We build production lines for solar modules and fit one of these stations to each line. We need our own design of a three-head gantry that solders the modules' junction boxes.

1. Volume: 40 stations a year.
2. Work: frameless laminates, 2,278 x 1,134 x 5 mm, up to 50 kg. They arrive long edge first, boxes up, underside 950 mm above the floor.
3. Neighbours: their guard openings butt against ours. Our two faces stand 2,510 mm apart, with openings from 860 to 1,000 mm above the floor.
4. Boxes: three in a row along the module's travel, 375 mm apart, halfway along its length. Each is 92 x 24 x 17 mm and sits in wet glue. Its open pocket, 68 x 18 mm, has two solder pads 28 mm apart and 7 mm above the laminate.
5. Later modules: box spacing from 330 to 420 mm, and rows up to 400 mm either side of the middle.
6. Pace: one module every 25 s, with up to 2.5 s of heat on each joint.
7. Joints: straighten each box and solder within 1 mm of the pad's middle. Pressing force is set for each joint, from 15 to 35 N. Nothing that touches a joint exceeds 450 °C. Record force, temperature and solder settling.
8. No soldering current may pass through the box's diode.
9. Each head carries a further 5 kg of customer's tooling.
10. Supply: 380 V three-phase with neutral, 15 kW; air at 0.6 MPa.
11. Limits: 4.0 m across the line, 2.3 m high, 1,800 kg.
12. Safety: reach distances to ISO 13857. Nothing sinks onto the module when power fails.
13. Wearing parts at the joint are changed from the aisle, with hand tools, in 15 minutes.

Our works cut, form, weld, machine (up to 2.4 m long), coat and assemble. Regular suppliers cover castings, mouldings, profiles, gears, grinding, heat treatment, electronics and automation parts.

## Design

**Moving the tools, not the glass**

The row of boxes may lie 400 mm either side of the module's middle, so either the module or the tools must travel along its length. A camera has to see each box before the tool reaches it, and I place it 243 mm behind the soldering tips. If the module moved, it would sweep 2,278 + 800 + 243 = 3,321 mm. With about 630 mm at each end for stops, walls and switches, the station would be 4.6 m deep, against 4.0 m allowed. So the module stays still and a bridge runs along it. Its 1,650 mm of travel takes the tips from 1,178 mm before the middle to 472 mm beyond it.

Three heads on one plate would be simpler, but each box floats in its own glue. Each head therefore gets its own cross axis of ±100 mm and its own lift of 150 mm. Neighbouring heads can close to 275 mm.

**Heat without current in the diode**

Passing current from one pad to the other would need only one transformer a head, but the diode lies in that path. I use a U-shaped stainless hot bar for each joint instead, with a floating transformer secondary of its own. The current goes down one leg and up the other. The bar is 4 mm thick and its web 2 mm high, so the web has 8 mm² of section. Web and tapering legs together make about 2 milliohms. At 500 A that is 500² x 0.002 = 500 W, hottest at the web, where the thermocouple is welded. The controller holds 400 °C.

Each transformer gives 500 A at 2 V at 12 % duty. Heating for 2.5 s in 25 s is 10 %. At a 20 s pace it would be 12.5 %, so a faster line would need shorter heating.

With transformers in the base, some 10 m of 95 mm² copper there and back would lose 500 x 0.0175 x 10 / 95 = 0.9 V of the 2 V. They ride on the carriages, and short sleeved leads hang in loops that take up the head's lift.

The poles are milled from copper. Water runs through the front one. The rear one sheds its heat through a 28 x 60 x 1 mm insulating pad: at 3 W/m K that passes 5 W/K, against a mean of about 25 W.

**Pressing softly with heavy copper**

The lift servo could press both tips at once, but not with separate forces. Each holder hangs on its own guided air cylinder, bore 16, with a 35 N return spring and a precision regulator. The holder weighs about 2 kg, so 35 N at the tip takes (35 + 35 - 19) / 201 mm² = 0.25 MPa, and 15 N takes 0.15 MPa. A load cell above the cylinder reads the force, and a miniature rail keeps side load off it. A displacement sensor follows the solder as it settles. Without air, the spring lifts the tip.

Before soldering, two stainless claws on a parallel gripper close on the ends of the box, with toes 22 mm wide, to centre and turn it. The bridge then steps on 102 mm and the tips come down. Two air jets cool the joints before the bars lift.

**Holding the glass**

Four toothed belts on one keyed shaft keep the module straight as it enters. At 70 rpm and 384 mm a turn they run at 0.45 m/s. The box row lies midway between two lanes 450 mm apart. There, six tips at 35 N would bend 5 mm glass by 210 x 450³ / (48 x 70,000 x 11,800) = 0.5 mm, which would pass for settling solder. So a lift raises the module 5 mm, onto ball units and an acetal block under each box.

Air cylinders would lift it too, but they would not keep four corners level or hold without air. I use four linked, self-locking screw jacks. Module and lifting frame weigh about 160 kg, or 1.6 kN; the drive gives 2.3 kN. The side pushers ride on this lift. At its lowest their rollers lie 13 mm under the passing module.

Two sides are the datum. The left pushers give 140 N each against 70 N from the right. The far stop holds 245 N against 106 N from the near stop and two corner fingers. A bore of 20 there, as on the other pushers, would leave only 34 N in hand; bore 25 leaves 139 N.

**A straight track on a welded frame**

The bridge with its heads comes to about 190 kg. A ball screw on each side would be accurate, but a 25 mm screw with 1.8 m between its bearings whirls near 1,280 rpm, which is 0.53 m/s even at 25 mm lead, and two of them need a long belt, bevel gears or a second servo. Camera and claws correct the position anyway, so I take toothed belts. A 750 W servo through a 10:1 reducer and a 28-tooth pulley gives 630 N rated, 1,900 N peak and 1 m/s. The reducer sits in the middle of the 30 mm cross shaft. At peak each half twists by 0.18 mm at the belt, and equally; driven from one end, the bridge would skew by 0.36 mm.

If control fails at 1 m/s, the bridge with 15 kg of extra tooling brings 205 / 2 = 103 J, and the motor adds 1,900 N x 25 mm = 48 J. Two 80 J shock absorbers at each end would take that, but the turning parts would use up most of what is left. At the motor's full 3,000 rpm the bridge does 1.12 m/s and brings 129 + 48 = 177 J, so each absorber must take at least 177 / 2 = 89 J, and its share of the turning parts. I fit two of 147 J at each end, M27 x 1.5, in welded blocks 40 mm wide.

Solid 120 x 80 side beams could carry the rails directly, but at 3.24 m they are too long for our mill, and they would add 380 kg over 6 mm tube. I weld the frame from tube, measure it, and face 24 loose steel pads to the height that each place needs. Extruded beds lie on the pads, with a milled shoulder for the rail. They are in two lengths, as our mill takes 2.4 m.

The cross axes use 16 x 10 screws with 200 W servos: 0.64 x 2π x 0.9 / 0.010 = 360 N. The lifts use 16 x 5 screws with 400 W servos, for 1,400 N. A lifted head with 5 kg of extra tooling weighs about 200 N, and its brake holds 1.3 x 2π / 0.005 = 1,600 N.

**Making, cabling and access**

At 40 a year most of our pieces are sawn tube, laser-cut plate, extruded 6063 profile and milled 6061. Nothing is cast or moulded for us. Dowels locate carriage, lift, arms and tool plate on each other, so a head that has been taken off returns to its place. All but those for the bought slide are reamed in pairs, so a new head must be calibrated again.

One large cable chain feeds the bridge, three feed the carriages and three the heads. Encoder, camera and thermocouple cables run through them unbroken. The other head signals go by field bus.

We weld the frame with its cabinet, coat and level it, then fit jacks, electrical gear and belts. Pads, beds and rails follow, then the bridge, its belts, the carriages and the heads, which arrive in bench-built units. Chains, cables, panels and roof come last. For service the bridge runs to the front, which brings the hot bars half a metre behind the door. Each bar is held by two M5 screws.

**Check against the brief**

- Module and neighbours: met. Belts at 950 mm, faces 2,510 mm apart, openings as given. The 160 kg on the lift counts a module of 50 kg.
- Box spacing and rows: reach is met: the tips go 472 mm beyond the middle where 400 mm is needed, and each head 100 mm aside where 45 mm is. At 330 and 420 mm the tips still stand over the 130 mm blocks, at most 61 mm from their middles. The blocks can also move to the lift bars at ±420 mm, in place of the balls there; at 140 mm the right-hand one would foul its pusher by 3 mm. But a row between bars has no block under it, and the glass there will give by up to about 0.4 mm. Such a row needs a movable lift bar with its own blocks or, where a lane lies under it, one close on each side of the lane; the room for them has to be worked out.
- Pace: about 18 s by my estimate, with 5.6 s of transport, 2.5 s of heat and 3 s of cooling. To be tested.
- Straightening: to be tested. The claws' toes are nearly as wide as the box's 24 mm ends, which are flat over 18 mm. On a nearly straight box their 20 N act 18 mm apart and turn it with 0.36 N m. Skew shortens this arm, as the box's rounded corners lie 86 mm apart along it: at 5° it is 18 cos 5° - 86 sin 5° = 10 mm, which leaves 0.21 N m, and beyond about 12° the claws would turn the box the wrong way. The brief names no greatest skew; it has to be asked for, and if it is larger the claws must change. Faces only 4 mm wide would centre it but hardly turn it, with 0.08 N m.
- Position within 1 mm: to be tested, and the weakest point. The tips stand 518 mm in front of the front rail. Pressing at 35 N lifts the front beam by 0.34 mm and lowers the rear one by 0.21 mm at mid-span, with their ends taken as hinged. The middle head tilts, and its tips shift about 0.7 mm from this alone. I program an offset against most of this, and the controller starts the settling reading once full force is on. Carriage, slide and arms bend too, and their share has to be worked out before release.
- Force from 15 to 35 N: within the cylinder's range. The stiffness of the leads will disturb it; to be tested.
- Temperature: set to 400 °C; overshoot to be tested.
- Recording: load cell, thermocouple and displacement sensor give the values; storing them for each joint is still to be tested.
- Diode: met, as each secondary floats.
- Extra 5 kg: missed as it stands. The lift force is ample, but the tool plate has no free set of holes to fix the tooling. The plate must grow to take a tapped set, and the room for it among leads and hoses has to be worked out. The slide's maker must also confirm the moment, to which this load adds at least 16 N m.
- Supply: met. Six transformers, all drives, cooler and 24 V supply add up to about 10.5 kW of the 15 kW, and no air cylinder needs more than 0.6 MPa.
- Size: met, at 3,536 mm across the line over the switches and 2,000 mm over the signal tower, against 4,000 and 2,300 mm.
- Mass: I first budgeted 1,400 kg, and the pieces add up to about 1,630 kg, of which the roof is 78 kg. That is under 1,800 kg; to be weighed.
- Power failure: met. Brakes hold the heads, the jacks lock themselves and springs lift the tips. Should a head slip before its brake grips, the slide's lower buffer meets it with the claws still 6 mm above the glass.
- Reach distances: met. The heads come within half a metre of the front, too near for a guard 1,780 mm high with an open top, so five folded trays of 1.2 mm sheet roof it. Under the guard's lower edge, 140 mm above the floor, an arm reaches 850 mm and a leg 1,100 mm, and the lift's belt and shafts turn more than 1,100 mm in from either aisle.
- Changing a hot bar in 15 minutes: to be tested. The screws lie half a metre in and below the door's 1,200 mm sill, and the leads crowd them.
- Volume: 40 a year is still to be checked against shop hours.

**No place yet for the customer's tooling**

The model that follows has neither the larger tool plate nor the movable lift bars. The tool plate holds up its release, as the brief needs it. So do the lift bars, as the brief names rows up to 400 mm either side. Whether they may wait for a module that calls for them is a question to the buyer, whose answer isn't in yet.

design.py (build123d, millimetres) builds the pieces and their assembly, and ends with product, the parts list, where each made piece names the folder of its shop programs. Part 1 of 6:

FILE: design.py
"""Three-head gantry that solders the junction boxes of solar modules."""

import cmath
import functools
import math
from collections import defaultdict, namedtuple
from contextlib import contextmanager
from itertools import combinations

from build123d import *


# ---------------------------------------------------------------- standard sizes
PITCH = {3: 0.5, 4: 0.7, 5: 0.8, 6: 1, 8: 1.25, 10: 1.5, 12: 1, 14: 2, 16: 2, 27: 1.5}  # M12 and M27 are fine: the screw's lock nut, the shock absorber
CLEAR = {3: 3.4, 4: 4.5, 5: 5.5, 6: 6.6, 8: 9, 10: 11}
SINK = {3: 6, 4: 8, 5: 10, 6: 11}
CAP_HEAD = {3: (5.5, 2.5), 4: (7, 3), 5: (8.5, 4), 6: (10, 5), 8: (13, 6), 10: (16, 8), 14: (21, 12)}  # ISO 4762: head, socket
BUTTON_HEAD = {5: (9.5, 2.75, 3), 8: (14, 4.4, 5)}  # ISO 7380: head, height, socket
WASHERS = {5: (5.3, 10, 1), 6: (6.4, 12, 1.6), 8: (8.4, 16, 1.6), 10: (10.5, 20, 2), 14: (15, 28, 2.5)}  # ISO 7089: bore, outside, thickness
RAILS = {20: dict(w=20, h=17.5, m=5, hole=6, sunk=8.5, block=(77, 44, 30), holes=(36, 32), tapped=6),  # HGR20 with HGH20CA
         25: dict(w=23, h=22, m=6, hole=7, sunk=9, block=(84, 48, 36), holes=(35, 35), tapped=6)}  # HGR25 with HGL25CA
RAIL_PITCH, SEAT_DEPTH, SEAT_R = 60, 2, 8  # milled seats are that deep, and keep that radius in their corners
SERVO_60 = dict(side=60, pilot=50, circle=70, m=5, shaft=14, reach=30)  # 200 and 400 W servo face
SERVO_80 = dict(side=80, pilot=70, circle=90, m=6, shaft=19, reach=35)  # 750 W servo face
PRESS, WIDE_WASHER_T, LEAD_IN, EDGE_BREAK = 0.02, 2, 0.5, 0.25  # outer rings in aluminium are N7
CLINCH_HOLE, RIVET_HOLE = 5.4, {4: 6, 5: 7}  # self-clinching nut M4; countersunk rivet nuts
KEYS, KEY_L = {20: (6, 6, 3.5, 2.8), 30: (8, 7, 4, 3.3)}, 32  # DIN 6885 by shaft: width, height, depth in the shaft and in the hub
FLANGES = {20: dict(bolts=90, m=10, hole=12, screw=20, long=113, wide=60, foot=11, high=25, ring=30, reach=34),  # UCFL204
           30: dict(bolts=117, m=14, hole=16, screw=30, long=148, wide=80, foot=13, high=31, ring=44, reach=40)}  # UCFL206
TOOTH = (8, 4, 3)  # 8M timing belts: pitch, width, height
SMALL_HUB, LARGE_HUB = dict(d=30, m=4, arm=10.5, screw=10), dict(d=40, m=5, arm=14.5, screw=12)  # slit clamp hubs; arm: from the axis to the screw
SLOT_DEPTH, SLOT_ROWS = 10, (-20, 20)  # slot 8 profiles on a 40 grid

# ---------------------------------------------------------------- module
MODULE_W, MODULE_L, MODULE_X = 1134, 2278, 25
CELL, CELL_PITCH, CELL_START, CELL_T = (179, 89), (184, 93), 14, 0.4
BELT_TOP, GLASS = 950, 955  # height above the floor
HEAD_PITCH, JUNCTION_BOX_L = 375, 92
HEAD_X = [MODULE_X + k * HEAD_PITCH for k in (-1, 0, 1)]

# ---------------------------------------------------------------- frame
LEG, RAIL, LIGHT, TOP_RAIL, SIDE_BEAM = (80, 80, 4), (60, 60, 3), (40, 40, 3), (60, 40, 3), (120, 80, 6)  # tubes: w, h, wall
LEG_X, LEG_Y, FOOT_Z, FOOT_T = 925, 1450, 110, 15
BOTTOM_Z, SILL_TOP, BEAM_TOP, ROOF = 170, 790, 1200, 1780
WALL_X, WALL_Y = 1080, 1620  # inner faces of the corner posts
SKIN_X, SKIN_Y = WALL_X + RAIL[0], WALL_Y + RAIL[0]
CROSS_L = 2 * LEG_X - LEG[0]
LANE_Y, END_MEMBER_Y, SHELF_Y = (-675, -225, 225, 675), 1070, 1150
OUTRIGGER_Y, KERB, KERB_X, KERB_L = 800, (40, 100, 3), 1040, 850
PANEL_Y, PANEL_L, PANEL_T, COVER_T = 840, 1676, 1.2, 1.5
PANEL_SCREWS_Y, TUNNEL_X, TUNNEL_Z = (-720, 0, 720), 1255, (860, 1000)  # the module's way in and out
ROOF_TRAY, ROOF_TRAY_Y, ROOF_SCREWS_Y = (650, 40), range(-1302, 1303, 651), (-240, 240)  # width and height; the front one ends just behind the signal tower
END_W, END_T, WINDOW_T, END_SCREWS_X, END_ROW = 2276, 2, 5, (-1000, 0, 1000), 14
WINDOW_X, WINDOW_SCREWS_X = (628, END_W / 2), (680, END_SCREWS_X[2])
WAIST_Z, TOP_Z = BEAM_TOP - RAIL[1] / 2, ROOF - TOP_RAIL[1] / 2
UPPER_Z, LOWER_Z = (WAIST_Z + 2, ROOF), (150, WAIST_Z - 2)
DOOR_X, DOOR_T, DOOR_POST_X, HINGE_AT, HINGE_Z, HINGE_ROWS, HINGE_ARM = (-594, 620), 8, 610, (-596, -14), (1290, 1660), (-16, 16), 35
HANDLE_AT, HANDLE_FEET, LOCK_Z, LOCK_SCREWS, TONGUE_X, TONGUE_SCREWS = (470, 1480), (-60, 60), 1560, (-90, -30), -17.5, (-17, 17)  # tongue: from the post's side
HATCH, HATCH_X, SERVICE_HATCH_X, HATCH_LAP, HATCH_STUD = (900, 440), 480, 110, 22, (300, 100)  # two before the cabinet, one behind the cooler
STUD_ASIDE, PAD, PAD_HOLES = 110, (60, 40, 20), (-18, 18)
STAND_TOP, STAND_T, STAND = 900, 10, (130, 110)
POCKET, POCKET_L, POCKET_Y = (100, 40, 4), 50, (-220, 650)
TRAY_X, TRAY_W, TRAY_H, TRAY_Y, TRAY_FLOOR, TRAY_T = 759, 168, 66, (-1235, 1250), 1194, 2
TRAY_SEAM = 60  # the two lengths of a tray meet on an arm
TRAY_ARM, TRAY_ARM_Y = (40, 30), (-1080, -970, TRAY_SEAM, 220, 620, 1200)
FLOOR = BOTTOM_Z + RAIL[1] / 2  # cables lie on the bottom members

# ---------------------------------------------------------------- conveyor
PULLEY_X, PULLEY_D, PULLEY_TEETH, PULLEY_W, BELT_W, BELT_T = 970, 121, 48, 34, 30, 3
PULLEY_Z, STRIP_TOP = BELT_TOP - BELT_T - PULLEY_D / 2, BELT_TOP - BELT_T - TOOTH[2]
LANE_L, LANE_W, LANE_Z, STRIP_T = 1800, 40, 898, 6
LANE_PLATE_X, LANE_PLATE_Z, LANE_PLATE_T = (-65, 175), (-91, 57), 8  # about the pulley's axis
LANE_SCREWS = [(x, LANE_Z - PULLEY_Z + z) for x in (90, 158) for z in SLOT_ROWS]
UPRIGHT_X, UPRIGHT_T, STRIP_SCREWS = 755, 10, [(0, 0)]  # held in the middle, the strip grows freely along its slot
SHAFT_D, SHAFT_Y, AXLE_FLATS = 20, (-745, 715), 12
GEARMOTOR_Y, GEARMOTOR_WORM = LANE_Y[1] + LANE_W / 2 + LANE_PLATE_T, (-25, 65)  # its flange; worm: under the shaft, and from the flange
ROLLER_X, ROLLER_D, ROLLER_Y, ROLLER_L, CHEEK_T = 1095, 50, 495, 590, 6
ROLLER_Z, ROLLER_TIE, ROLLER_PAD_X = BELT_TOP - ROLLER_D / 2, (130, -10), 1110
PUSHER_Y, PUSHER_STROKE, PUSHER_ROLLER_D, PUSHER_ROLLER_H, OVERTRAVEL = 420, 50, 50, 34, 5  # the left side and the far end are the datum; the others have that much stroke to spare
PUSHER_HOLES = [(x, y) for x in (-99, -39) for y in (-27, 27)]  # from the module's edge
PUSHER_NOSE, PUSHER_TAP, PUSHER_TOP, ROLLER_BEARING_Z = [(-17, 15), (17, 15)], (25, 0), 38, (8, 16)
STOP_BAR_L, STOP_BAR_SCREWS = 1060, [(x, y) for x in (21, 48) for y in (-18, 18)]
STOP_PAD_Y, STOP_PAD_H, STOP_PAD_SCREWS = 275, 14, [(18, -25), (18, 25)]
CORNER_X, CORNER_RANGE, CORNER_HOLES, CORNER_TOP, CORNER_ARM_T = 740, (-50, 0), [(-48, 0), (48, 0)], 24, 6
CORNER_TABLE_HOLES, DRUM_AT, DRUM_D, DRUM_H = [(-20, -36), (20, -36)], (-87, -105), 76, 45
DRUM_SHAFT, DRUM_FLAT, DRUM_SCREWS, DRUM_PORT = 10, 4, [(-22, 0), (22, 0)], (19, 16)  # from the drum's axis
CRANK_T, CRANK_Z, FINGER_ROOT, FINGER_RANGE = 10, -12, (-23, 43), (-20, 12)  # from the middle of the drum's foot
FINGER_L, FINGER_W, FINGER_H, NOSE_H, FINGER_ANGLE, FINGER_SCREWS = 95, 16, 21, 39, 20, (4, 30)

# ---------------------------------------------------------------- module lift
JACK_X, JACK_Y, JACK_Z, WORM = 450, 450, 210, (20, 55)  # worm: offset from the spindle, height
JACK_HOLES, JACK_HEAD, JACK_HEAD_HOLES = [(-42, 0), (58, 0)], 135, [(-41, 0), (41, 0)]
LIFT_RANGE, LIFT_BAR_Y = (-35, 5), (-870, -PUSHER_Y, 0, PUSHER_Y, 870)  # at 0 the balls just touch the glass
LIFT_BAR, LIFT_BAR_L, LIFT_BEAM, LIFT_BEAM_L, LIFT_SEAT = (80, 40, 5), 1090, (60, 60, 6), 1850, (104, 60, 10)
LIFT_SHAFT, BACKING, BACKING_FLOOR, BACKING_SCREWS = (20, 2), (130, 60), 12, [(-50, 0), (50, 0)]  # shaft: diameter and wall
WORM_REACH, LIFT_PULLEY_D, LIFT_MOTOR_Y, TENSIONER = 75, 38, -108, (120, 75)  # tensioner: from the left pulley

# ---------------------------------------------------------------- bridge
Y_RANGE, RAIL_X, BED, BED_Y, BED_HOLE_X = (-900, 750), 905, (80, 22), (-1340, 1492), 30.5
Y_RAIL_L, Y_RAIL_MID, Y_SENSOR_X, Y_SENSOR_Y = 2790, 95, 33.5, (-814, 1430)
ABSORBER_X, ABSORBER_REACH, OVERRUN, STRIKER_X, STRIKER = 985, 90, 5, 983, (20, 120, 80)  # end stops behind the side beams
RAIL_PAD_L, RAIL_PAD_T, RAIL_PAD_Y = 40, 10, [*range(-1290, 991, 285), *range(1060, 1401, 170)]
BED_SEAM = 1025  # each bed is in two lengths, as the long mill takes 2440
BED_SCREWS = [(x, y) for x in (-BED_HOLE_X, BED_HOLE_X) for y in RAIL_PAD_Y]
BRIDGE_Y, BEAM, BEAM_L, BEAM_Y, END_PLATE_T = 400, 80, 1850, 160, 15
BED_TOP = BEAM_TOP + RAIL_PAD_T + BED[1]
BRIDGE_Z = BED_TOP - SEAT_DEPTH + RAILS[25]["block"][2] + END_PLATE_T  # underside of the beams
Y_BLOCK_Y, BEAM_SCREWS_X = 248, (865, 905)  # a whole number of belt teeth
Y_BELT_X, Y_BELT_W, Y_BELT_BACK, Y_TEETH, Y_PULLEY_D = 945, 25, 2, 28, 70
Y_SHAFT_D, Y_SHAFT_Y, Y_IDLER_Y, FORK_T, FORK_PLAY = 30, 1555, -1450, 10, 0.5
Y_SHAFT_Z, Y_PLATE_X, Y_PLATE_T = BRIDGE_Z + Y_BELT_BACK + Y_PULLEY_D / 2, 868, 12
Y_MM_PER_TURN, Y_REDUCTION = Y_TEETH * TOOTH[0], 10
REDUCER_X, REDUCER_FACE, REDUCER_HOLES = -90, -128, [(y, z) for y in (-35, 35) for z in (-35, 35)]  # from its flange; it sits in the middle of the shaft
CLAMP_SCREWS, CLAMP_TEETH = [(x, y) for x in (-22, 22) for y in (-30, 30)], 11
TIE_X, TIE_H, SHELF_T = 870, 80, 5
SHELF_X, SHELF_FOOT_X, SHELF_SCREWS = (698, 866), (683, 848), [(x, y) for x in (692, 839) for y in (-176, -156)]
SHELF_HEEL, SHELF_KNEE, SHELF_LEAN, SHELF_LIP, SHELF_DROOP = -205, -355, 30, 85, 20  # lean and droop in degrees
SHELF_SLOT_X, SHELF_SLOTS = (730, 840), (30, 68)  # up the slope from the heel
X_TRAY_X, X_TRAY_Y, X_TRAY_W, X_TRAY_H, X_LANES = (-585, TIE_X + 20), 10, 160, 56, (-32, 52)
STAY_X, STAY_T, STAY_LEG, STAY_SCREWS_Z = -570, 12, 20, (22, 58)  # it carries the cross tray's left end
X_RANGE, X_RAIL_L, X_LEAD, X_AXIS_OFF = (-100, 100), 1240, 10, 35  # drive
X_BLOCK_X, X_SEAT, X_MOTOR_FACE, CAP_GAP, STOP_RING_X = 45, 150, -225, 0.2, (-144, 137)  # the cap bears on the outer ring
X_END, X_COUPLING, X_BLOCK_Y, X_BLOCK_H = X_SEAT + 16, -X_SEAT - 44, (-X_AXIS_OFF - SEAT_DEPTH, 31), 64
X_MOTOR_BLOCK_HOLES = [(x, z) for x in (-203, -165) for z in (-25, 25)]
X_END_BLOCK_HOLES, X_CAP_HOLES = [(158, -25), (158, 25)], [(-20, 0), (20, 0)]
NUT_HOLES, NUT_HANGERS = [(y, z) for y in (-13.4, 13.4) for z in (-13.4, 13.4)], (-18, 18)  # SFU1610: bolt circle 38
BOX, BOX_X, JUNCTION, JUNCTION_X, REGULATOR_X, BRIDGE_EARTH_X = (130, 120, 150), 765, (44, 32, 140), 665, 715, 800  # terminal box; manifold for air and water
BOX_Y = -134
MAIN_CHAIN = dict(w=130, h=62, r=125, turn=6, side=8, upper=13, lower=14, across=40, boss=0, bays=(-39, 0, 39))  # links in the bend and in each run, with its end bracket
CROSS_CHAIN = dict(w=55, h=45, r=88, turn=6, side=5, upper=5, lower=5, across=13, boss=5, bays=(0,))
HEAD_CHAIN = dict(w=46, h=25, r=125, turn=9, side=4, upper=2, lower=4, across=13, boss=0, bays=(0,))  # it hangs in a wider loop than its least
LINK_SWING = 30  # degrees from stop to stop, in all chains
MAIN_LOOP_Y = -724

# ---------------------------------------------------------------- head, about the tool point, midway between the hot bars in x and 28 behind them
TOOL_Y, TOOL_Z = -250, 985
CHAIN_SIDE = (-1, 1, 1)
Z_RANGE, Z_LEAD, ELECTRODE_STROKE, CLAW_STROKE = (-10, 140), 5, 15, 45
MID_Y = BRIDGE_Y - TOOL_Y  # the middle of the bridge
CARRIAGE_T, Z_BASE_Y, Z_BASE_T = 15, 405, 15
CARRIAGE_Z = BRIDGE_Z + BEAM - SEAT_DEPTH + RAILS[20]["block"][2] - TOOL_Z
CARRIAGE_TOP, Z_BACK = CARRIAGE_Z + CARRIAGE_T, Z_BASE_Y + Z_BASE_T
Z_AXIS_Y, Z_TABLE_Y, Z_TABLE_Z, Z_MOTOR_Z = 375, 355, 240, 580
Z_TABLE_L, Z_BUFFER_L, Z_OVERRUN = 80, 18, 2  # the table meets a buffer that far past each end of its range
Z_BUFFER_SEATS = [Z_TABLE_Z + end + s * (Z_TABLE_L / 2 + Z_OVERRUN + Z_BUFFER_L) for s, end in zip((-1, 1), Z_RANGE)]
Z_UNIT_HOLES = [(x, z) for x in (-23, 23) for z in (185, 335, 485)]
Z_TABLE_HOLES = [(x, Z_TABLE_Z + z) for x in (-23, 23) for z in (-23, 23)]
GUSSET_X, GUSSET_Y, GUSSET_Z = 52, (455, 532), (450, 530)
TRANSFORMER, TRANSFORMER_X, TRANSFORMER_Z, TRANSFORMER_FEET, SECONDARY_Y = (58, 110, 118), 31, 226, (-68, 68), (35, 80)
MAST_X, MAST_Y, MAST_ARM_T, MAST_PIN, BUFFER_Y = 110, Z_BACK + 20, 8, 18, Z_BACK + 31  # the pin stands in a slot of the mast
MAST_TOP = BRIDGE_Z + BEAM + TIE_H + TRAY_T + 2 * CROSS_CHAIN["r"] + CROSS_CHAIN["h"] + CROSS_CHAIN["boss"] - TOOL_Z
HEAD_W, ARM_T, ARM_Z, SLIDE_T = 110, 10, (225, 425), 12
ARM_X, SLIDE_Y = (HEAD_W - ARM_T) / 2, Z_TABLE_Y - SLIDE_T
ARM_FRONT_Z, ARM_REAR_Z, DECK_SCREWS_Y, DECK_T = (238, 320, 398), (215, 325), (80, 140), 8
TOOL_PLATE_W, TOOL_PLATE_Y, TOOL_PLATE_Z = HEAD_W + 6, (50, 60), (116, 448)
Z_BASE_DOWELS, Z_UNIT_DOWELS = [(x, CARRIAGE_Z + CARRIAGE_T / 2) for x in (-30, 30)], [(0, 215), (0, 455)]
Z_TABLE_DOWELS, ARM_REAR_DOWELS, ARM_FRONT_DOWELS = [(-23, Z_TABLE_Z), (23, Z_TABLE_Z)], (235, 305), (360,)
CAMERA_Y, CAMERA_Z, CAMERA_BAR_Z, RING_D, RING_H, RING_Z = 215, 280, (265, 295), 200, 36, 120
RING_SCREWS, LIGHT_BRACKET_T, LIGHT_BRACKET_SCREWS_X = [(x, y) for x in (-58, 58) for y in (-22, 22)], 10, (-34, 0, 34)
CAMERA_HOLES, VALVE_HOLES = [(-10, CAMERA_Z), (10, CAMERA_Z)], [(-36, 122), (36, 122)]
CHAIN_PLATE_Y, CHAIN_PLATE_Z, CHAIN_PLATE_T, CHAIN_PLATE_ROWS, CHAIN_PLATE_SCREWS = 145, 415, 3, (-26, 0, 26), (18, 36)
ELECTRODE_X, BAR_Y = 22, -28  # an electrode's axis; the sizes from here to the height sensor count from it
POLE_W, POLE_T, POLE_GAP, POLE_Z, SHOULDER_Z, EAR_X = 28, 29, 1, (16, 104), 44, -6
POLE_Y, POLE_FACE, POLE_SCREWS_X = (POLE_T + POLE_GAP) / 2, -POLE_T - POLE_GAP / 2, (-8.5, 8.5)
BAR_T, BAR_EAR, BAR_SCREW_Z, WEB_H, BAR_CLAMP_T = 4, (22, 38), 30, 2, 6
WIRE_GUIDE_T, WIRE_GUIDE_SCREWS, WIRE_EYE_X = 2, (-1, 9), 18
LUG_X, LUG_Z, LUG_DROOP, LUG_T, LUG_NECK, LUG_BARREL = (27, 22), 86, (35, 5), 3, (10, 22), 22  # front and rear pole; droop in degrees
WATER_Z, ELBOW_DROOP = (55, 88), 20
INSULATOR_Z, INSULATOR_SCREWS, INSULATOR_SINK = (POLE_Z[1], 114), [(0, -35), (0, 35)], 5.5
CYLINDER, CYLINDER_Z, GUIDE_ROD_Y, CYLINDER_SCREWS, CYLINDER_PORT_Z = (30, 82), (124, 178), (-27, 27), [(0, -20), (0, 20)], 168
HANGER_TOP, HANGER_LEG, GUIDE_H, GUIDE_Z, GUIDE_SCREWS = 198, 9, 13, 156, (-25, 25)  # MGN12 rail and block
CELL_BLOCK_Y, CELL_BLOCK_Z, CELL_BLOCK_SCREWS = (-40, TOOL_PLATE_Y[0] - BAR_Y), (228, 248), [(-8, 240), (8, 240)]
PLUNGER_Y, LEDGE_Z, BRACKET_T, BRACKET_SCREWS = -57, (158, 168), 6, [(-9, 143), (9, 143)]
HEIGHT_SENSOR, HEIGHT_SENSOR_SCREWS, BOOT = (18, 75), [(-5.5, -5.5), (5.5, -5.5)], (4, -14, 50)  # about the plunger, from the ledge
TIE_PLATE, TIE_PLATE_T, TIE_PLATE_SCREW_Z, TIE_PLATE_HOLES = (60, (184, 246)), 4, 238, [(0, 228), (-8, 217), (8, 217)]
STEM_T, STEM_Y, STEM_SCREWS = 10, -88, [(0, 191), (0, 202)]
NOZZLE_W, NOZZLE_T, NOZZLE_Z, NOZZLE_SCREWS, JET_X, JET_Y, JET_Z, JET_FALL = 30, 18, (28, 58), [(0, 45), (0, 53)], 9.5, -98, 39, 30  # fall in degrees
GRIPPER, GRIPPER_Y, GRIPPER_SCREWS, GRIPPER_PORTS = (84, 34, 46), 93, [(-25, -8), (25, -8)], [(-28, 9), (28, 9)]
JAW_X, JAW_RODS, CLAW_SCREWS, CLAW_T, TOE_X = (88, 100), [(-8, 108), (8, 86)], [(94, 75), (94, 97)], 4, 52  # open
TOE_T, TOE_W = 4, 22  # the junction box's ends are 24 wide
SPOT_X, SPOT_Z, SPOT_T, SPOT_SCREWS = (47, 83), (4, 34), 22, [(77, 13), (77, 25)]
LEAD_D, LEAD_X = 22, 124
UNION_X, UNION_Y, UNION_Z = TOOL_PLATE_W / 2 + 6, (45, 65), (178, 212)
SOCKET_X, SOCKET_Z, VALVE_X = 49, (124, 156), [10 * (k - 2.5) for k in range(6)]  # thermocouple socket: its screw and its top
BOARD, BOARD_Z, BOARD_T, SPACER_L = (104, 145), 348.5, 1.6, 15
BOARD_HOLES = [(x, y) for x in (-44, 44) for y in (-66, 66)]
CHANNEL_X, CHANNEL_ROWS = [11 * (k - 3.5) for k in range(8)], (-22, 26)  # on the board: sensor plugs below, controller plugs above
BOARD_INLET, TERMINAL_Z, TERMINAL_EARS = (-24, 62), (261, 436), (-36, 36)

# ---------------------------------------------------------------- cabinet and services
CABINET_W, CABINET_H, CABINET_D, CABINET_Z, CABINET_T = 1930, 500, 185, 510, 2
CABINET_Y, CABINET_END_X = -LEG_Y - LEG[0] / 2, CABINET_W / 2 - 4
STRIP_L, STRIP_X, STRIP_H, POWER_STRIP, SIGNAL_STRIP, EARTH_STUD = 1440, 120, 50, -205, 160, (-790, -20)
FAN_HOLE, FAN_Z, FAN_EARS = 124, 95, (-70, 70)
POWER_PORT, SIGNAL_PORT = -110, 213
CABINET_PORTS = [((-870, -480), SIGNAL_PORT, 46), ((470, 860), SIGNAL_PORT, 46), ((-610, -500), POWER_PORT, 110), ((705, 860), POWER_PORT, 110)]  # x, y, height
GEAR = {"Y servo drive": (70, 170, 165), "Servo drive": (45, 160, 150), "Inverter": (70, 140, 130), "Heat controller": (110, 170, 165), "Power supply": (60, 125, 125),
        "Controller": (150, 100, 85), "Vision computer": (80, 140, 130), "Safety relay": (45, 100, 115), "Contactor": (55, 90, 95), "Breaker": (72, 90, 75), "Control breaker": (36, 90, 75)}  # width, height, depth
GEAR_AT = {"Breaker": [(-840, 70)], "Control breaker": [(-702, 70)], "Contactor": [(-840, -120), (-760, -120)], "Safety relay": [(-750, 70)], "Power supply": [(-660, -120)], "Controller": [(-600, 70)],
           "Inverter": [(-450, -30)], "Servo drive": [(-330 + 65 * k, -30) for k in range(7)], "Y servo drive": [(160, -30)], "Vision computer": [(790, 45)], "Heat controller": [(340 + 150 * k, -30) for k in range(3)]}
SHELF, COOLER_X, AIR_X, MANIFOLD_X = (1100, 360, 5), -250, 150, 400
SCREEN_AT, SWITCH_AT, STOP_AT, RESET_AT, INLET_AT, AIR_INLET_AT, LAMP_X = (560, 1000), (-830, 1000), (850, 1000), (330, 1000), (-830, 850), (-560, 343), 820
NECK, GASKET = 14, (12, 7)  # glands behind the front panel; width and thickness of the cabinet's seal

# ---------------------------------------------------------------- materials and finishes
STEEL, SHEET, ALLOY, EXTRUDED = "mild steel S235", "steel DC01", "aluminium 6061-T6", "aluminium 6063-T6"
WHITE, GREY, BLACK, SILVER, TEAL = "#efeeea paint", "#7d807e paint", "#1c1e22 plastic", "aluminium", "#0f7f8c plastic"


# ================================================================ features
PIECES, HOLES, FEATURES, TOP = {}, {}, [], (Align.CENTER, Align.CENTER, Align.MAX)


def way(side):
    """'+x', '-y', ... as a vector."""
    return Vector(*[(side[1] == axis) * int(side[0] + "1") for axis in "xyz"])


def point(side, level, spot=(0, 0)):
    """The point at that level along the side's axis; spot holds the other two coordinates."""
    xyz = list(spot)
    xyz.insert("xyz".index(side[-1]), level)
    return Vector(*xyz)


def facing(side, level, spot=(0, 0)):
    """A place whose z looks out of that side."""
    return Plane(point(side, level, spot), x_dir=(0, 1, 0) if side[1] == "x" else (1, 0, 0), z_dir=way(side)).location


def ends(size):
    return size if isinstance(size, tuple) else (-size / 2, size / 2)


def grid(us, vs):
    return [(u, v) for u in us for v in vs]


def both(size):
    return (-size, size)


def span_of(a, b):
    return min(a, b), max(a, b)


def block(x, y, z, mode=Mode.ADD):
    """A box; each size is (from, to), or a length about the origin."""
    low, high = zip(ends(x), ends(y), ends(z))
    with Locations(low):
        Box(*(b - a for a, b in zip(low, high)), align=Align.MIN, mode=mode)


def rod(d, axis, span, spots=((0, 0),), mode=Mode.ADD):
    low, high = ends(span)
    with Locations(*[facing("+" + axis, (low + high) / 2, spot) for spot in spots]):
        Cylinder(d / 2, high - low, mode=mode)


def outline(*corners):
    """A sketch through corners (u, v), or (u, v, radius) where one is round."""
    with BuildSketch() as sketch:
        Polygon(*[corner[:2] for corner in corners], align=None)
        for u, v, radius in [corner for corner in corners if len(corner) == 3]:
            fillet(sketch.vertices().sort_by_distance((u, v, 0))[0], radius)
    return sketch.sketch


def panel(u, v, radius):
    """A sketch of a rectangle with round corners."""
    (u0, u1), (v0, v1) = ends(u), ends(v)
    return outline((u0, v0, radius), (u1, v0, radius), (u1, v1, radius), (u0, v1, radius))


def slot(start, end, width):
    with BuildSketch() as sketch:
        SlotCenterPoint((Vector(start) + Vector(end)) / 2, end, width)
    return sketch.sketch


def prism(sketch, axis, span, mode=Mode.ADD):
    """Extrudes a sketch, drawn in the other two coordinates, along the axis."""
    low, high = ends(span)
    plane = {"x": Plane.YZ.offset(low), "y": Plane.XZ.offset(-low), "z": Plane.XY.offset(low)}[axis]
    extrude(plane * sketch, high - low, dir=way("+" + axis), mode=mode)


def turned(*corners):
    """Revolves an outline (radius, z) about z."""
    revolve(Plane.XZ * outline(*corners), Axis.Z)


def drill(d, side, level, spots, depth, kind="drill", **more):
    """Holes into that side; they are noted for the thread list and the programs."""
    with Locations(*[facing(side, level, spot) for spot in spots]):
        Cylinder(d / 2, depth, align=TOP, mode=Mode.SUBTRACT)
        mouth = d + 2 * LEAD_IN if kind == "bore" else more.get("countersink")
        if mouth:
            Cone(d / 2 - 0.1, mouth / 2, (mouth - d) / 2 + 0.1, align=TOP, mode=Mode.SUBTRACT)
    if kind:
        FEATURES.extend(dict(kind=kind, d=d, at=point(side, level, spot), along=-way(side), depth=depth, **more) for spot in spots)


def tap(m, side, level, spots, depth, blind=False):
    drill(m, side, level, spots, depth, "tap", blind=blind)
    if blind:
        drill(m - PITCH[m], side, level, spots, depth + 3 * PITCH[m], None)


def clear(m, side, level, spots, depth, sunk=0):
    drill(CLEAR[m], side, level, spots, depth)
    if sunk:
        drill(SINK[m], side, level, spots, sunk, "sink")


def ream(d, side, level, spots, depth, blind=False):
    """Dowel holes, H7."""
    drill(d, side, level, spots, depth, "ream", blind=blind)
    if blind:
        drill(d - 0.2, side, level, spots, depth + 0.6, None)


def drill_aslant(d, at, along, depth):
    with Locations(Plane(at, z_dir=-along).location):
        Cylinder(d / 2, 2 * depth, mode=Mode.SUBTRACT)
    FEATURES.append(dict(kind="drill", d=d, at=at, along=along, depth=depth))


def clinch_holes(side, level, spots, t):
    drill(CLINCH_HOLE, side, level, spots, t, "seat")  # drilled, as a cut hole is too rough for the nut


def rivet_holes(m, side, level, spots, wall):
    drill(RIVET_HOLE[m], side, level, spots, wall, countersink=RIVET_HOLE[m] + 2)


def groove(width, side, level, start, end, depth):
    """A milled slot with round ends, between two spots on that side."""
    sense = int(side[0] + "1")
    prism(slot(start, end, width), side[1], span_of(level, level - sense * depth), Mode.SUBTRACT)
    a, b = point(side, level, start), point(side, level, end)
    FEATURES.append(dict(kind="groove", d=width, at=(a + b) / 2, ends=(a, b), along=-way(side), depth=depth))


def recess(side, level, u, v, depth=SEAT_DEPTH):
    """A milled seat, whose floor and wall locate what is screwed into it."""
    prism(panel(u, v, SEAT_R), side[1], span_of(level, level - int(side[0] + "1") * depth), Mode.SUBTRACT)
    a, b = (point(side, level, spot) for spot in zip(ends(u), ends(v)))
    FEATURES.append(dict(kind="recess", d=2 * SEAT_R, at=(a + b) / 2, ends=(a, b), along=-way(side), depth=depth))


def break_edges(part, t):
    """The cut edges of a sheet that is too large to tumble are brushed off by hand."""
    rims = [face for face in part.faces() if any(abs(edge.length - t) < 1e-4 for edge in face.edges()) and not any(edge.is_closed for edge in face.edges())]
    chamfer([edge for face in rims for edge in face.edges() if abs(edge.length - t) > 1e-4], EDGE_BREAK)


def stud(m, level, length):
    """A threaded stud that points down from that level."""
    rod(m, "z", (level - length, level))
    FEATURES.append(dict(kind="stud", d=m, at=Vector(0, 0, level), along=Vector(0, 0, -1), depth=length))


def piece(name, **entry):
    """Names the piece that a function makes, and lists it for the product."""
    def register(build):
        @functools.cache
        @functools.wraps(build)
        def make():
            FEATURES.clear()
            part = build()
            HOLES[name] = list(FEATURES)
            threads = [{"male": f["kind"] == "stud", "d": f["d"], "pitch": PITCH[f["d"]], "from": list(f["at"]), "to": list(f["at"] + f["along"] * f["depth"])}
                       for f in FEATURES if f["kind"] in ("tap", "stud")]
            PIECES[name] = entry | ({"threads": threads} if threads else {})
            return part
        make.name = name
        return make
    return register


def made(name, material, finish):
    return piece(name, folder=name.lower().replace(" ", "_"), material=material, finish=finish)


def bought(name, article, finish="steel", material="steel", **entry):
    return piece(name, bought=article, finish=finish, material=material, **entry)


# ================================================================ standard parts
@functools.cache
def cap_screw(m, length):
    @piece(f"Cap screw M{m}x{length}", bought=f"ISO4762 M{m}x{length}")
    def make_cap_screw():
        head, socket = CAP_HEAD[m]
        with BuildPart() as part:
            rod(m, "z", (-length, 0))
            rod(head, "z", (0, m))
            with BuildSketch(Plane.XY.offset(m)):
                RegularPolygon(socket / 2, 6, major_radius=False)
            extrude(amount=-0.55 * m, mode=Mode.SUBTRACT)
        return part.part
    return make_cap_screw


@functools.cache
def button_screw(m, length):
    @piece(f"Button screw M{m}x{length}", bought=f"ISO7380 M{m}x{length}")
    def make_button_screw():
        head, high, socket = BUTTON_HEAD[m]
        with BuildPart() as part:
            turned((0, -length), (m / 2, -length), (m / 2, 0), (head / 2, 0), (head / 2, 0.2 * high), (0.3 * head, high), (0, high))
            with BuildSketch(Plane.XY.offset(high)):
                RegularPolygon(socket / 2, 6, major_radius=False)
            extrude(amount=-0.6 * high, mode=Mode.SUBTRACT)
        return part.part
    return make_button_screw


@functools.cache
def set_screw(m, length):
    @piece(f"Set screw M{m}x{length}", bought=f"ISO4026 M{m}x{length}")
    def make_set_screw():
        with BuildPart() as part:
            turned((0, -length), (0.38 * m, -length), (m / 2, 0.12 * m - length), (m / 2, 0), (0, 0))
            with BuildSketch():
                RegularPolygon(m / 4, 6, major_radius=False)
            extrude(amount=-0.4 * m, mode=Mode.SUBTRACT)
        return part.part
    return make_set_screw


@piece("Strip screw", bought="ISO10642 M4x25")
def make_strip_screw():
    with BuildPart() as part:
        turned((0, -25), (2, -25), (2, -2.48), (4.48, 0), (0, 0))
    return part.part


def hex_nut(m, flats, high):
    with BuildPart() as part:
        with BuildSketch():
            RegularPolygon(flats / 2, 6, major_radius=False)
            Circle(m / 2, mode=Mode.SUBTRACT)
        extrude(amount=high)
    return part.part


@piece("Foot nut", bought="ISO4032 M16")
def make_foot_nut():
    return hex_nut(16, 24, 14.8)


@piece("Bearing nut", bought="ISO4035 M12x1")
def make_bearing_nut():
    return hex_nut(12, 18, 6)


def ring(bore, outside, span):
    with BuildPart() as part:
        rod(outside, "z", span)
        rod(bore, "z", span, mode=Mode.SUBTRACT)
    return part.part


@functools.cache
def washer(m):
    @piece(f"Washer M{m}", bought=f"ISO7089 M{m}")
    def make_washer():
        bore, outside, t = WASHERS[m]
        return ring(bore, outside, (0, t))
    return make_washer


@functools.cache
def dowel_pin(d, length):
    @piece(f"Dowel {d}x{length}", bought=f"ISO2338 {d}x{length}")
    def make_dowel_pin():
        with BuildPart() as part:
            turned((0, 0), (0.4 * d, 0), (d / 2, 0.1 * d), (d / 2, length - 0.1 * d), (0.4 * d, length), (0, length))
        return part.part
    return make_dowel_pin


@bought("Wide washer", "washer DIN 9021 for M8", "zinc steel", grams=6)
def make_wide_washer():
    return ring(8.4, 24, (0, WIDE_WASHER_T))


@piece("Clinch nut", bought="CLINCH M4")
def make_clinch_nut():
    with BuildPart() as part:
        turned((2, -0.9), (CLINCH_HOLE / 2, -0.9), (CLINCH_HOLE / 2, 0), (3.95, 0), (3.95, 2), (2, 2))
    return part.part


@functools.cache
def rivet_nut(m):
    @bought(f"Rivet nut M{m}", f"countersunk knurled rivet nut M{m}", "zinc steel", grams=2)
    def make_rivet_nut():  # its upset behind the wall is left off
        r = RIVET_HOLE[m] / 2
        with BuildPart() as part:
            turned((m / 2 + 0.2, 0), (r + 1, 0), (r, -1), (r, -12), (0, -12), (0, -5), (m / 2 + 0.2, -5))
            tap(m, "+z", -5, [(0, 0)], 7)
        return part.part
    return make_rivet_nut


def parallel_key(d):
    """On a shaft along y."""
    wide, high, sunk, _ = KEYS[d]
    with BuildPart() as part:
        prism(slot((0, (wide - KEY_L) / 2), (0, (KEY_L - wide) / 2), wide), "z", (d / 2 - sunk, d / 2 - sunk + high))
    return part.part


@bought("Key", "parallel key DIN 6885 A, 6 x 6 x 32", grams=9)
def make_key():
    return parallel_key(SHAFT_D)


@bought("Y key", "parallel key DIN 6885 A, 8 x 7 x 32", grams=14)
def make_y_key():
    return parallel_key(Y_SHAFT_D)


def keyway(d):
    """Its width in a hub, and how far its floor lies from the axis."""
    return KEYS[d][0], d / 2 + KEYS[d][3]


def snap_frame(width, height):
    """Fills an opening in 2 mm sheet, with a flange behind it and a barb before it."""
    for grow, span in ((3, (-1.5, 0)), (0, (0, 2)), (0.7, (2, 3))):
        prism(panel(width + 2 * grow, height + 2 * grow, 12 + grow), "z", span)


@functools.cache
def edge_grommet(width, height):
    @bought(f"Edge grommet {width}x{height}", f"rubber edge grommet for an opening {width} x {height} in 2 mm sheet", BLACK, "rubber", grams=round((width + height) / 20))
    def make_edge_grommet():
        with BuildPart() as part:
            snap_frame(width, height)
            prism(panel(width - 3, height - 3, 10.5), "z", (-1.5, 3), Mode.SUBTRACT)
        return part.part
    return make_edge_grommet


def entry_plate(number, width, height, seat):
    @bought(f"Cable entry plate {number}", f"snap-in cable entry plate {width} x {height}, IP54, with a membrane gland for each cable", BLACK, "rubber", grams=round(width * height / 200))
    def make_entry_plate():
        with BuildPart() as part:
            snap_frame(width, height)
            for x, y, d in crossings(seat):
                if abs(x) < width / 2 and abs(y) < height / 2:
                    drill(d, "+z", 3, [(x, y)], 4.5)
        return part.part
    return make_entry_plate


@piece("Idler bearing inner", bought="BEARING 6004")
def make_idler_bearing_inner():
    return ring(20, 27, (0, 12))


@piece("Idler bearing outer", bought="BEARING 6004")
def make_idler_bearing_outer():
    return ring(27.1, 42, (0, 12))


@piece("Floating bearing inner", bought="BEARING 6001")
def make_floating_bearing_inner():
    return ring(12, 17.1, (0, 8))


@piece("Floating bearing outer", bought="BEARING 6001")
def make_floating_bearing_outer():
    return ring(17.2, 28, (0, 8))


@piece("Roller bearing inner", bought="BEARING 6001")
def make_roller_bearing_inner():
    return ring(12, 17.1, (0, 8))


@piece("Roller bearing outer", bought="BEARING 6001")
def make_roller_bearing_outer():
    return ring(17.2, 28, (0, 8))


THRUST_PAIR = "matched pair of angular contact ball bearings 7001 DB, 12 x 28 x 16"


@bought("Thrust bearing inner", THRUST_PAIR, grams=14)
def make_thrust_bearing_inner():
    with BuildPart() as part:
        turned((6, 0), (8.5, 0), (8.5, 3), (10, 3), (10, 13), (8.5, 13), (8.5, 16), (6, 16))
    return part.part


@bought("Thrust bearing outer", THRUST_PAIR, grams=32)
def make_thrust_bearing_outer():
    with BuildPart() as part:
        turned((9.4, 0), (14, 0), (14, 16), (9.4, 16), (9.4, 13.02), (10.02, 13.02), (10.02, 2.98), (9.4, 2.98))
    return part.part


FLANGE_BEARING, Y_FLANGE_BEARING = "sealed flange ball bearing UCFL204, bore 20", "sealed flange ball bearing UCFL206, bore 30"


def flange_bolts(bore):
    return grid(ends(FLANGES[bore]["bolts"]), [0])


def flange_housing(bore):
    size = FLANGES[bore]
    ear, waist, foot, high = (size["long"] - size["bolts"]) / 2, size["wide"] / 2, size["foot"], size["high"]
    slope = math.asin(2 * (waist - ear) / size["bolts"])
    tip, side = waist / math.sin(slope), waist / math.cos(slope)
    with BuildPart() as part:
        prism(outline((-tip, 0, ear), (0, -side, waist), (tip, 0, ear), (0, side, waist)), "z", (0, foot))
        turned((0, foot), (waist - 1, foot), (waist - 3, high), (0, high))
        rod(size["ring"] + 1, "z", (0, high), mode=Mode.SUBTRACT)
        rod(size["ring"] + 10.1, "z", (6.95, high - 3.95), mode=Mode.SUBTRACT)
        drill(size["hole"], "+z", foot, flange_bolts(bore), foot)
    return part.part


def flange_insert(bore):
    size = FLANGES[bore]
    r, high, reach = size["ring"] / 2, size["high"], size["reach"]
    with BuildPart() as part:
        turned((bore / 2, 2), (r, 2), (r, 7), (r + 5, 7), (r + 5, high - 4), (r, high - 4), (r, reach), (bore / 2, reach))
        tap(5, "+y", r, [(0, reach - 4.5)], r - bore / 2 + 1)
    return part.part


@bought("Flange bearing housing", FLANGE_BEARING, "#4c504e paint", "cast iron", grams=330)
def make_flange_bearing_housing():
    return flange_housing(SHAFT_D)


@bought("Flange bearing insert", FLANGE_BEARING, grams=150)
def make_flange_bearing_insert():
    return flange_insert(SHAFT_D)


@bought("Y bearing housing", Y_FLANGE_BEARING, "#4c504e paint", "cast iron", grams=620)
def make_y_bearing_housing():
    return flange_housing(Y_SHAFT_D)


@bought("Y bearing insert", Y_FLANGE_BEARING, grams=320)
def make_y_bearing_insert():
    return flange_insert(Y_SHAFT_D)


HUB_SEAT, HUB_ROWS = -2.5, (-11, 11)  # where a clamp screw's head bears; the two screws of a coupling


def slit_hub(hub, span, z):
    """A slit toward +x, with the screw that draws it shut."""
    r, m, spot = hub["d"] / 2, hub["m"], [(hub["arm"], z)]
    block((0, r), 1, span, Mode.SUBTRACT)
    drill(CAP_HEAD[m][0] + 0.5, "-y", -r, spot, r + HUB_SEAT)
    clear(m, "-y", HUB_SEAT, spot, -HUB_SEAT)
    tap(m, "-y", 0.5, spot, r)


def jaw_coupling(hub, length, small, large):
    r, half = hub["d"] / 2, length / 2
    with BuildPart() as part:
        turned((small / 2, -half), (r, -half), (r, -2), (r - 1, -2), (r - 1, 2), (r, 2), (r, half), (large / 2, half), (large / 2, 0), (small / 2, 0))
        for span, z in zip(((-half, -3), (3, half)), HUB_ROWS):
            slit_hub(hub, span, z)
    return part.part


@bought("Coupling", "jaw coupling 30 x 36 with slit clamp hubs, bores 10 and 14, 7 N m", SILVER, "aluminium", grams=55)
def make_coupling():
    return jaw_coupling(SMALL_HUB, 36, 10, SERVO_60["shaft"])


@bought("Line coupling", "jaw coupling 40 x 40 with slit clamp hubs, bores 10 and 20, 10 N m", SILVER, "aluminium", grams=110)
def make_line_coupling():
    return jaw_coupling(LARGE_HUB, 40, 10, LIFT_SHAFT[0])


@bought("Buffer", "polyurethane buffer 20 x 12 with M6 stud", BLACK, "rubber", grams=10)
def make_buffer():
    with BuildPart() as part:
        turned((0, 0), (10, 0), (9, 12, 2), (0, 12))
        stud(6, 0, 10)
    return part.part


def servo_holes(size):
    half = round(size["circle"] / 2 / math.sqrt(2), 2)
    return grid(both(half), both(half))


def servo_case(size, length, rotor_d, rotor_l):
    """Flange at z = 0, shaft upward; bearings, windings, brake and encoder lie inside."""
    half, notch = size["side"] / 2, servo_holes(size)[-1][0] - size["m"] - 1
    with BuildPart() as part:
        prism(panel(2 * half, 2 * half, 4), "z", (-length, 0))
        for sx, sy in grid(both(1), both(1)):
            block(span_of(sx * notch, sx * half), span_of(sy * notch, sy * half), (-length, -8), Mode.SUBTRACT)
        rod(size["pilot"], "z", (0, 3))
        block(22, (half, half + 14), (-length + 8, -length + 30))  # encoder plug
        block(22, (half, half + 14), (-length + 38, -length + 62))  # power plug
        rod(size["shaft"] + 0.1, "z", (-rotor_l - 40, 3), mode=Mode.SUBTRACT)
        rod(rotor_d + 1, "z", (-rotor_l - 22.05, -21.95), mode=Mode.SUBTRACT)
        clear(size["m"], "+z", 0, servo_holes(size), 8)
    return part.part


def servo_rotor(size, rotor_d, rotor_l):
    with BuildPart() as part:
        rod(size["shaft"], "z", (-rotor_l - 38, size["reach"]))
        rod(rotor_d, "z", (-rotor_l - 22, -22))
    return part.part


X_MOTOR = "AC servo motor 200 W 220 V, 0.64 N m rated, 1.9 N m peak, 3000 rpm, 23-bit absolute encoder"
Z_MOTOR = "AC servo motor 400 W 220 V, 1.27 N m rated, 3.8 N m peak, 3000 rpm, 23-bit absolute encoder, spring brake 1.3 N m 24 V"
Y_MOTOR = "AC servo motor 750 W 220 V, 2.39 N m rated, 7.2 N m peak, 3000 rpm, 23-bit absolute encoder, spring brake 2.5 N m 24 V"


@bought("X motor", X_MOTOR, BLACK, "aluminium", grams=700)
def make_x_motor():
    return servo_case(SERVO_60, 90, 32, 24)


@bought("X motor rotor", X_MOTOR, grams=200)
def make_x_motor_rotor():
    return servo_rotor(SERVO_60, 32, 24)


@bought("Braked motor", Z_MOTOR, BLACK, "aluminium", grams=1350)
def make_braked_motor():
    return servo_case(SERVO_60, 125, 32, 42)


@bought("Braked motor rotor", Z_MOTOR, grams=330)
def make_braked_motor_rotor():
    return servo_rotor(SERVO_60, 32, 42)


@bought("Y motor", Y_MOTOR, BLACK, "aluminium", grams=2700)
def make_y_motor():
    return servo_case(SERVO_80, 155, 42, 44)


@bought("Y motor rotor", Y_MOTOR, grams=600)
def make_y_motor_rotor():
    return servo_rotor(SERVO_80, 42, 44)


def rail_holes(length):
    count = int((length - 30) // RAIL_PITCH) + 1
    return [(k - (count - 1) / 2) * RAIL_PITCH for k in range(count)]


def rail_seat(size, length, middle):
    """Along and across; the rail lies against the seat's wall on its minus side."""
    w = RAILS[size]["w"] / 2
    return (middle - length / 2 - SEAT_R - 1, middle + length / 2 + SEAT_R + 1), (-w, w + 2)


def rail_section(size, play=0):
    w, h = RAILS[size]["w"] / 2 + play, RAILS[size]["h"]
    right = [(w, 0), (w, h - 11), (w - 2.5, h - 8.5), (w - 2.5, h - 6.5), (w, h - 4), (w, h + play)]
    return outline(*right, *[(-y, z) for y, z in reversed(right)])


def rail(size, length):
    s = RAILS[size]
    with BuildPart() as part:
        prism(rail_section(size), "x", length)
        drill(s["hole"], "+z", s["h"], grid(rail_holes(length), [0]), s["h"])
        drill(SINK[s["m"]], "+z", s["h"], grid(rail_holes(length), [0]), s["sunk"])
    return part.part


def block_holes(size):
    return grid(*[ends(pitch) for pitch in RAILS[size]["holes"]])


def rail_block(size):
    s = RAILS[size]
    length, width, top = s["block"]
    with BuildPart() as part:
        block(length - 24, width, (5, top))
        block(length, width - 2, (5, top - 2))  # end caps with wipers
        prism(rail_section(size, 0.03), "x", length, Mode.SUBTRACT)
        tap(s["m"], "+z", top, block_holes(size), s["tapped"])
    return part.part


def link_pitch(chain):
    return 2 * chain["r"] * math.sin(math.pi / 2 / chain["turn"])


def chain_pins(chain, travel=0):
    """The pins as x + jz, from the fixed end round the bend to the moving end, when that has travelled so far."""
    r, pitch, bend = chain["r"], link_pitch(chain), travel / 2

    def on_way(s):
        angle = min(max(s / r, 0), math.pi)
        return complex(bend - r * math.sin(angle) + max(-s, s - math.pi * r, 0), -r * math.cos(angle))

    for _ in range(8):  # the bend settles where the links reach the moving end
        s = bend - (chain["lower"] - 1) * pitch
        pins = [on_way(s)]
        for _ in range(chain["lower"] + chain["turn"] + chain["upper"] - 2):
            step = pitch
            for _ in range(5):
                step *= pitch / abs(on_way(s + step) - pins[-1])
            s += step
            pins.append(on_way(s))
        bend += ((chain["upper"] - 1) * pitch + travel - pins[-1].real) / 2
    return pins


def chain_bends(chain, travel=0):
    """The angle at each pin."""
    pins = chain_pins(chain, travel)
    runs = [-1] + [b - a for a, b in zip(pins, pins[1:])] + [1]
    return [round(math.degrees(cmath.phase(a / b)), 3) + 0 for a, b in zip(runs, runs[1:])]

def link_cheeks(chain, socket=True, pin=True):
    """Along x, with +z toward the inside of the bend. The cheeks' ends stop the chain when it is straight and at its radius."""
    w, h, side, pitch = chain["w"] / 2, chain["h"] / 2, chain["side"], link_pitch(chain)
    mitre, ear, near, far = h * math.tan(math.radians(LINK_SWING / 2 + 1)), 0.8 * h, 0.1, pitch - 0.1
    start = [(mitre, h), (near, 0), (near, -h)] if pin else [(0.8 * h, h), (near, 0), (0.8 * h, -h)]  # the last link pivots in the moving end
    for s in both(1):
        inner, middle, outer = s * (w - side), s * (w - side / 2), s * w
        prism(outline(*start, (far, -h), (far, 0), (pitch - mitre, h)), "y", span_of(inner, outer))
        if socket:
            rod(2 * ear, "y", span_of(middle, outer))
            rod(2 * ear + 0.4, "y", span_of(inner, middle + 0.05 * s), mode=Mode.SUBTRACT)
            rod(h / 2 + 0.1, "y", span_of(middle, outer), mode=Mode.SUBTRACT)
        if pin:
            rod(2 * ear, "y", span_of(inner, middle), [(pitch, 0)])
            rod(2 * ear + 0.4, "y", span_of(middle - 0.05 * s, outer), [(pitch, 0)], Mode.SUBTRACT)
            rod(h / 2, "y", span_of(inner, outer - 0.5 * s), [(pitch, 0)])


def chain_link(chain):
    h, side, pitch = chain["h"] / 2, chain["side"], link_pitch(chain)
    bar, clear_h = (0.33 * pitch, 0.67 * pitch), h - 0.5 - side / 1.5
    with BuildPart() as part:
        link_cheeks(chain)
        for s in both(1):
            block(bar, chain["w"] - 2 * side, span_of(s * clear_h, s * (h - 0.5)))
        for a, b in zip(chain["bays"], chain["bays"][1:]):
            block(bar, ((a + b) / 2 - 1.5, (a + b) / 2 + 1.5), 2 * clear_h)  # divider
    return part.part


def moving_end(chain):
    return grid([(chain["upper"] - 0.5) * link_pitch(chain)], both(chain["across"]))


def fixed_end(chain):
    middle = (chain["lower"] - 0.5) * link_pitch(chain)
    return grid([middle - 8, middle + 8], [0])


def chain_moving_end(chain, outside):
    """It is fastened on its outer or inner face."""
    h, pitch, width = chain["h"] / 2, link_pitch(chain), chain["w"] - 2 * chain["side"]
    floor, screws = (0.36 * pitch, 0.8 * pitch), grid([pitch / 2], both(chain["across"]))
    with BuildPart() as part:
        link_cheeks(chain, pin=False)
        if outside:
            block(floor, width, (-h - chain["boss"], 3.5 - h))
            tap(4, "-z", -h - chain["boss"], screws, 3.5 + chain["boss"])
        else:
            block(floor, width, (h - 5, h))
            clear(5, "+z", h, screws, 5)
    return part.part


def chain_fixed_end(chain):
    h, pitch = chain["h"] / 2, link_pitch(chain)
    with BuildPart() as part:
        link_cheeks(chain, socket=False)
        block((0.1, pitch - 3), chain["w"] - 2 * chain["side"], (-h, 3 - h))
        clear(4, "-z", -h, [(chain["lower"] * pitch - x, y) for x, y in fixed_end(chain)], 3)
    return part.part


# ================================================================ sections
def box_section(size):
    w, h, wall = size
    with BuildSketch() as sketch:
        RectangleRounded(w, h, 2 * wall)
        RectangleRounded(w - 2 * wall, h - 2 * wall, wall, mode=Mode.SUBTRACT)
    return sketch.sketch


def tube(size, axis, length, vent=True):
    """Steel tube about the origin, with a vent for welding."""
    prism(box_section(size), axis, length)
    if vent and axis == "z":
        drill(5, "+y", size[1] / 2, [(0, length / 4)], size[2])
    elif vent:
        drill(5, "-z", -size[1] / 2, [(length / 5, 0) if axis == "x" else (0, length / 5)], size[2])


def slotted_section(w, h, slots, voids=(), core=0):
    """Aluminium profile; slots are (u, v, angle) on its faces, voids (u, v, width, height)."""
    half = [(4.1, 1), (4.1, -3.5), (9, -3.5), (9, -6), (5, -SLOT_DEPTH)]
    tee = outline(*[(-u, v) for u, v in half], *reversed(half))
    with BuildSketch() as sketch:
        RectangleRounded(w, h, 3)
        for u, v, angle in slots:
            add(Pos(u, v) * Rot(0, 0, angle) * tee, mode=Mode.SUBTRACT)
        for u, v, width, height in voids:
            with Locations((u, v)):
                RectangleRounded(width, height, 3, mode=Mode.SUBTRACT)
        if core:
            Circle(core / 2, mode=Mode.SUBTRACT)
    return sketch.sketch


def section_40x40():
    return slotted_section(40, 40, [(0, 20, 0), (-20, 0, 90), (0, -20, 180), (20, 0, 270)], core=6.75)


def section_40x80():
    return slotted_section(40, 80, [(0, 40, 0), (0, -40, 180)] + [(20 * s, v, -90 * s) for s in both(1) for v in SLOT_ROWS], [(0, 0, 30, 15)])


def section_beam():
    return slotted_section(BEAM, BEAM, [(-BEAM / 2, v, 90) for v in SLOT_ROWS], [(2, -1, 52, 58)])


def section_bed():
    with BuildSketch() as sketch:
        RectangleRounded(*BED, 2)
        with GridLocations(33, 0, 2, 1):
            RectangleRounded(15, 10, 3, mode=Mode.SUBTRACT)
        with GridLocations(BED[0], 0, 2, 1):
            Rectangle(8, 7, mode=Mode.SUBTRACT)
    return sketch.sketch


def channel(width, height, t):
    """A folded U, open upward, with its underside at v = 0."""
    w = width / 2
    return outline((-w, height), (-w, 0, 2 * t), (w, 0, 2 * t), (w, height), (w - t, height), (w - t, t, t), (t - w, t, t), (t - w, height))


# ================================================================ welded frame
def plain_tube(size, axis, length, vent=True):
    with BuildPart() as part:
        tube(size, axis, length, vent)
    return part.part


@made("Tall leg", STEEL, WHITE)
def make_tall_leg():
    return plain_tube(LEG, "z", BEAM_TOP - SIDE_BEAM[1] - FOOT_Z)


@made("Short leg", STEEL, WHITE)
def make_short_leg():
    return plain_tube(LEG, "z", SILL_TOP - LEG[1] - FOOT_Z)


@made("Foot plate", STEEL, WHITE)
def make_foot_plate():
    with BuildPart() as part:
        prism(panel(LEG[0] + 12, LEG[0] + 12, 8), "z", (-FOOT_T, 0))
        tap(16, "+z", 0, [(0, 0)], FOOT_T)
    return part.part


@bought("Levelling foot", "levelling foot 100 with M16 x 110 stem", "zinc steel", grams=750)
def make_levelling_foot():
    with BuildPart() as part:
        turned((0, 0), (50, 0), (50, 6), (14, 20), (14, 30), (0, 30))
        stud(16, 140, 110)
    return part.part


@made("Sill", STEEL, WHITE)
def make_sill():
    return plain_tube(LEG, "y", 2 * LEG_Y - LEG[0])


@made("Bottom rail", STEEL, WHITE)
def make_bottom_rail():
    return plain_tube(RAIL, "y", LEG_Y - LEG[0])


@made("Cross member", STEEL, WHITE)
def make_cross_member():
    return plain_tube(RAIL, "x", CROSS_L)


@made("Floor member", STEEL, WHITE)
def make_floor_member():
    return plain_tube(RAIL, "x", 2 * LEG_X - RAIL[0])


@made("Outrigger", STEEL, WHITE)
def make_outrigger():
    return plain_tube(RAIL, "x", WALL_X - LEG_X - LEG[0] / 2)


@made("Kerb", STEEL, WHITE)
def make_kerb():
    return plain_tube(KERB, "y", KERB_L, vent=False)


@made("Side beam", STEEL, WHITE)
def make_side_beam():
    with BuildPart() as part:
        tube(SIDE_BEAM, "y", 2 * WALL_Y, vent=False)
        tap(6, "+z", SIDE_BEAM[1] / 2, BED_SCREWS, SIDE_BEAM[2])
    return part.part


@made("Rail pad", STEEL, "zinc steel")
def make_rail_pad():
    """A fitted packer. The welded frame is measured with a level, and each pad is faced in the vise to the height that its place wants."""
    with BuildPart() as part:
        block(BED[0], RAIL_PAD_L, (0, RAIL_PAD_T))
        clear(6, "+z", RAIL_PAD_T, grid(both(BED_HOLE_X), [0]), RAIL_PAD_T)
    return part.part


@made("Lifting pocket", STEEL, WHITE)
def make_lifting_pocket():
    return plain_tube(POCKET, "x", POCKET_L, vent=False)


@made("Corner post", STEEL, WHITE)
def make_corner_post():
    return plain_tube(RAIL, "z", ROOF - BOTTOM_Z + RAIL[1] / 2, vent=False)


SIDE_RAIL_NUTS = [(middle + y, 0) for middle in both(PANEL_Y) for y in PANEL_SCREWS_Y]
WINDOW_NUTS_X = both(WINDOW_SCREWS_X[0])
LAMP_NUTS = grid([-LAMP_X - 26, -LAMP_X + 26], [0])
LAMP_WAY = 12  # the signal tower's cable comes up through the front rail
ROOF_NUTS = [(0, middle + y) for middle in ROOF_TRAY_Y for y in ROOF_SCREWS_Y]


def side_rail(size, roof_nuts=()):
    with BuildPart() as part:
        tube(size, "y", 2 * WALL_Y)
        rivet_holes(5, "+x", size[0] / 2, SIDE_RAIL_NUTS, size[2])
        if roof_nuts:
            rivet_holes(5, "+z", size[1] / 2, roof_nuts, size[2])
    return part.part


@made("Side rail", STEEL, WHITE)
def make_side_rail():
    return side_rail(RAIL)


@made("Top side rail", STEEL, WHITE)
def make_top_side_rail():
    return side_rail(TOP_RAIL, ROOF_NUTS)


@made("End rail", STEEL, WHITE)
def make_end_rail():
    with BuildPart() as part:
        tube(RAIL, "x", 2 * WALL_X)
        rivet_holes(5, "+y", RAIL[0] / 2, grid(END_SCREWS_X, both(END_ROW)) + grid(WINDOW_NUTS_X, [END_ROW]), RAIL[2])
    return part.part


@made("Top end rail", STEEL, WHITE)
def make_top_end_rail():
    with BuildPart() as part:
        tube(TOP_RAIL, "x", 2 * WALL_X)
        rivet_holes(5, "+y", TOP_RAIL[0] / 2, grid(END_SCREWS_X + WINDOW_NUTS_X, [0]), TOP_RAIL[2])
        rivet_holes(4, "+z", TOP_RAIL[1] / 2, LAMP_NUTS, TOP_RAIL[2])
        drill(LAMP_WAY, "+z", TOP_RAIL[1] / 2, [(-LAMP_X, 0)], TOP_RAIL[1])
    return part.part
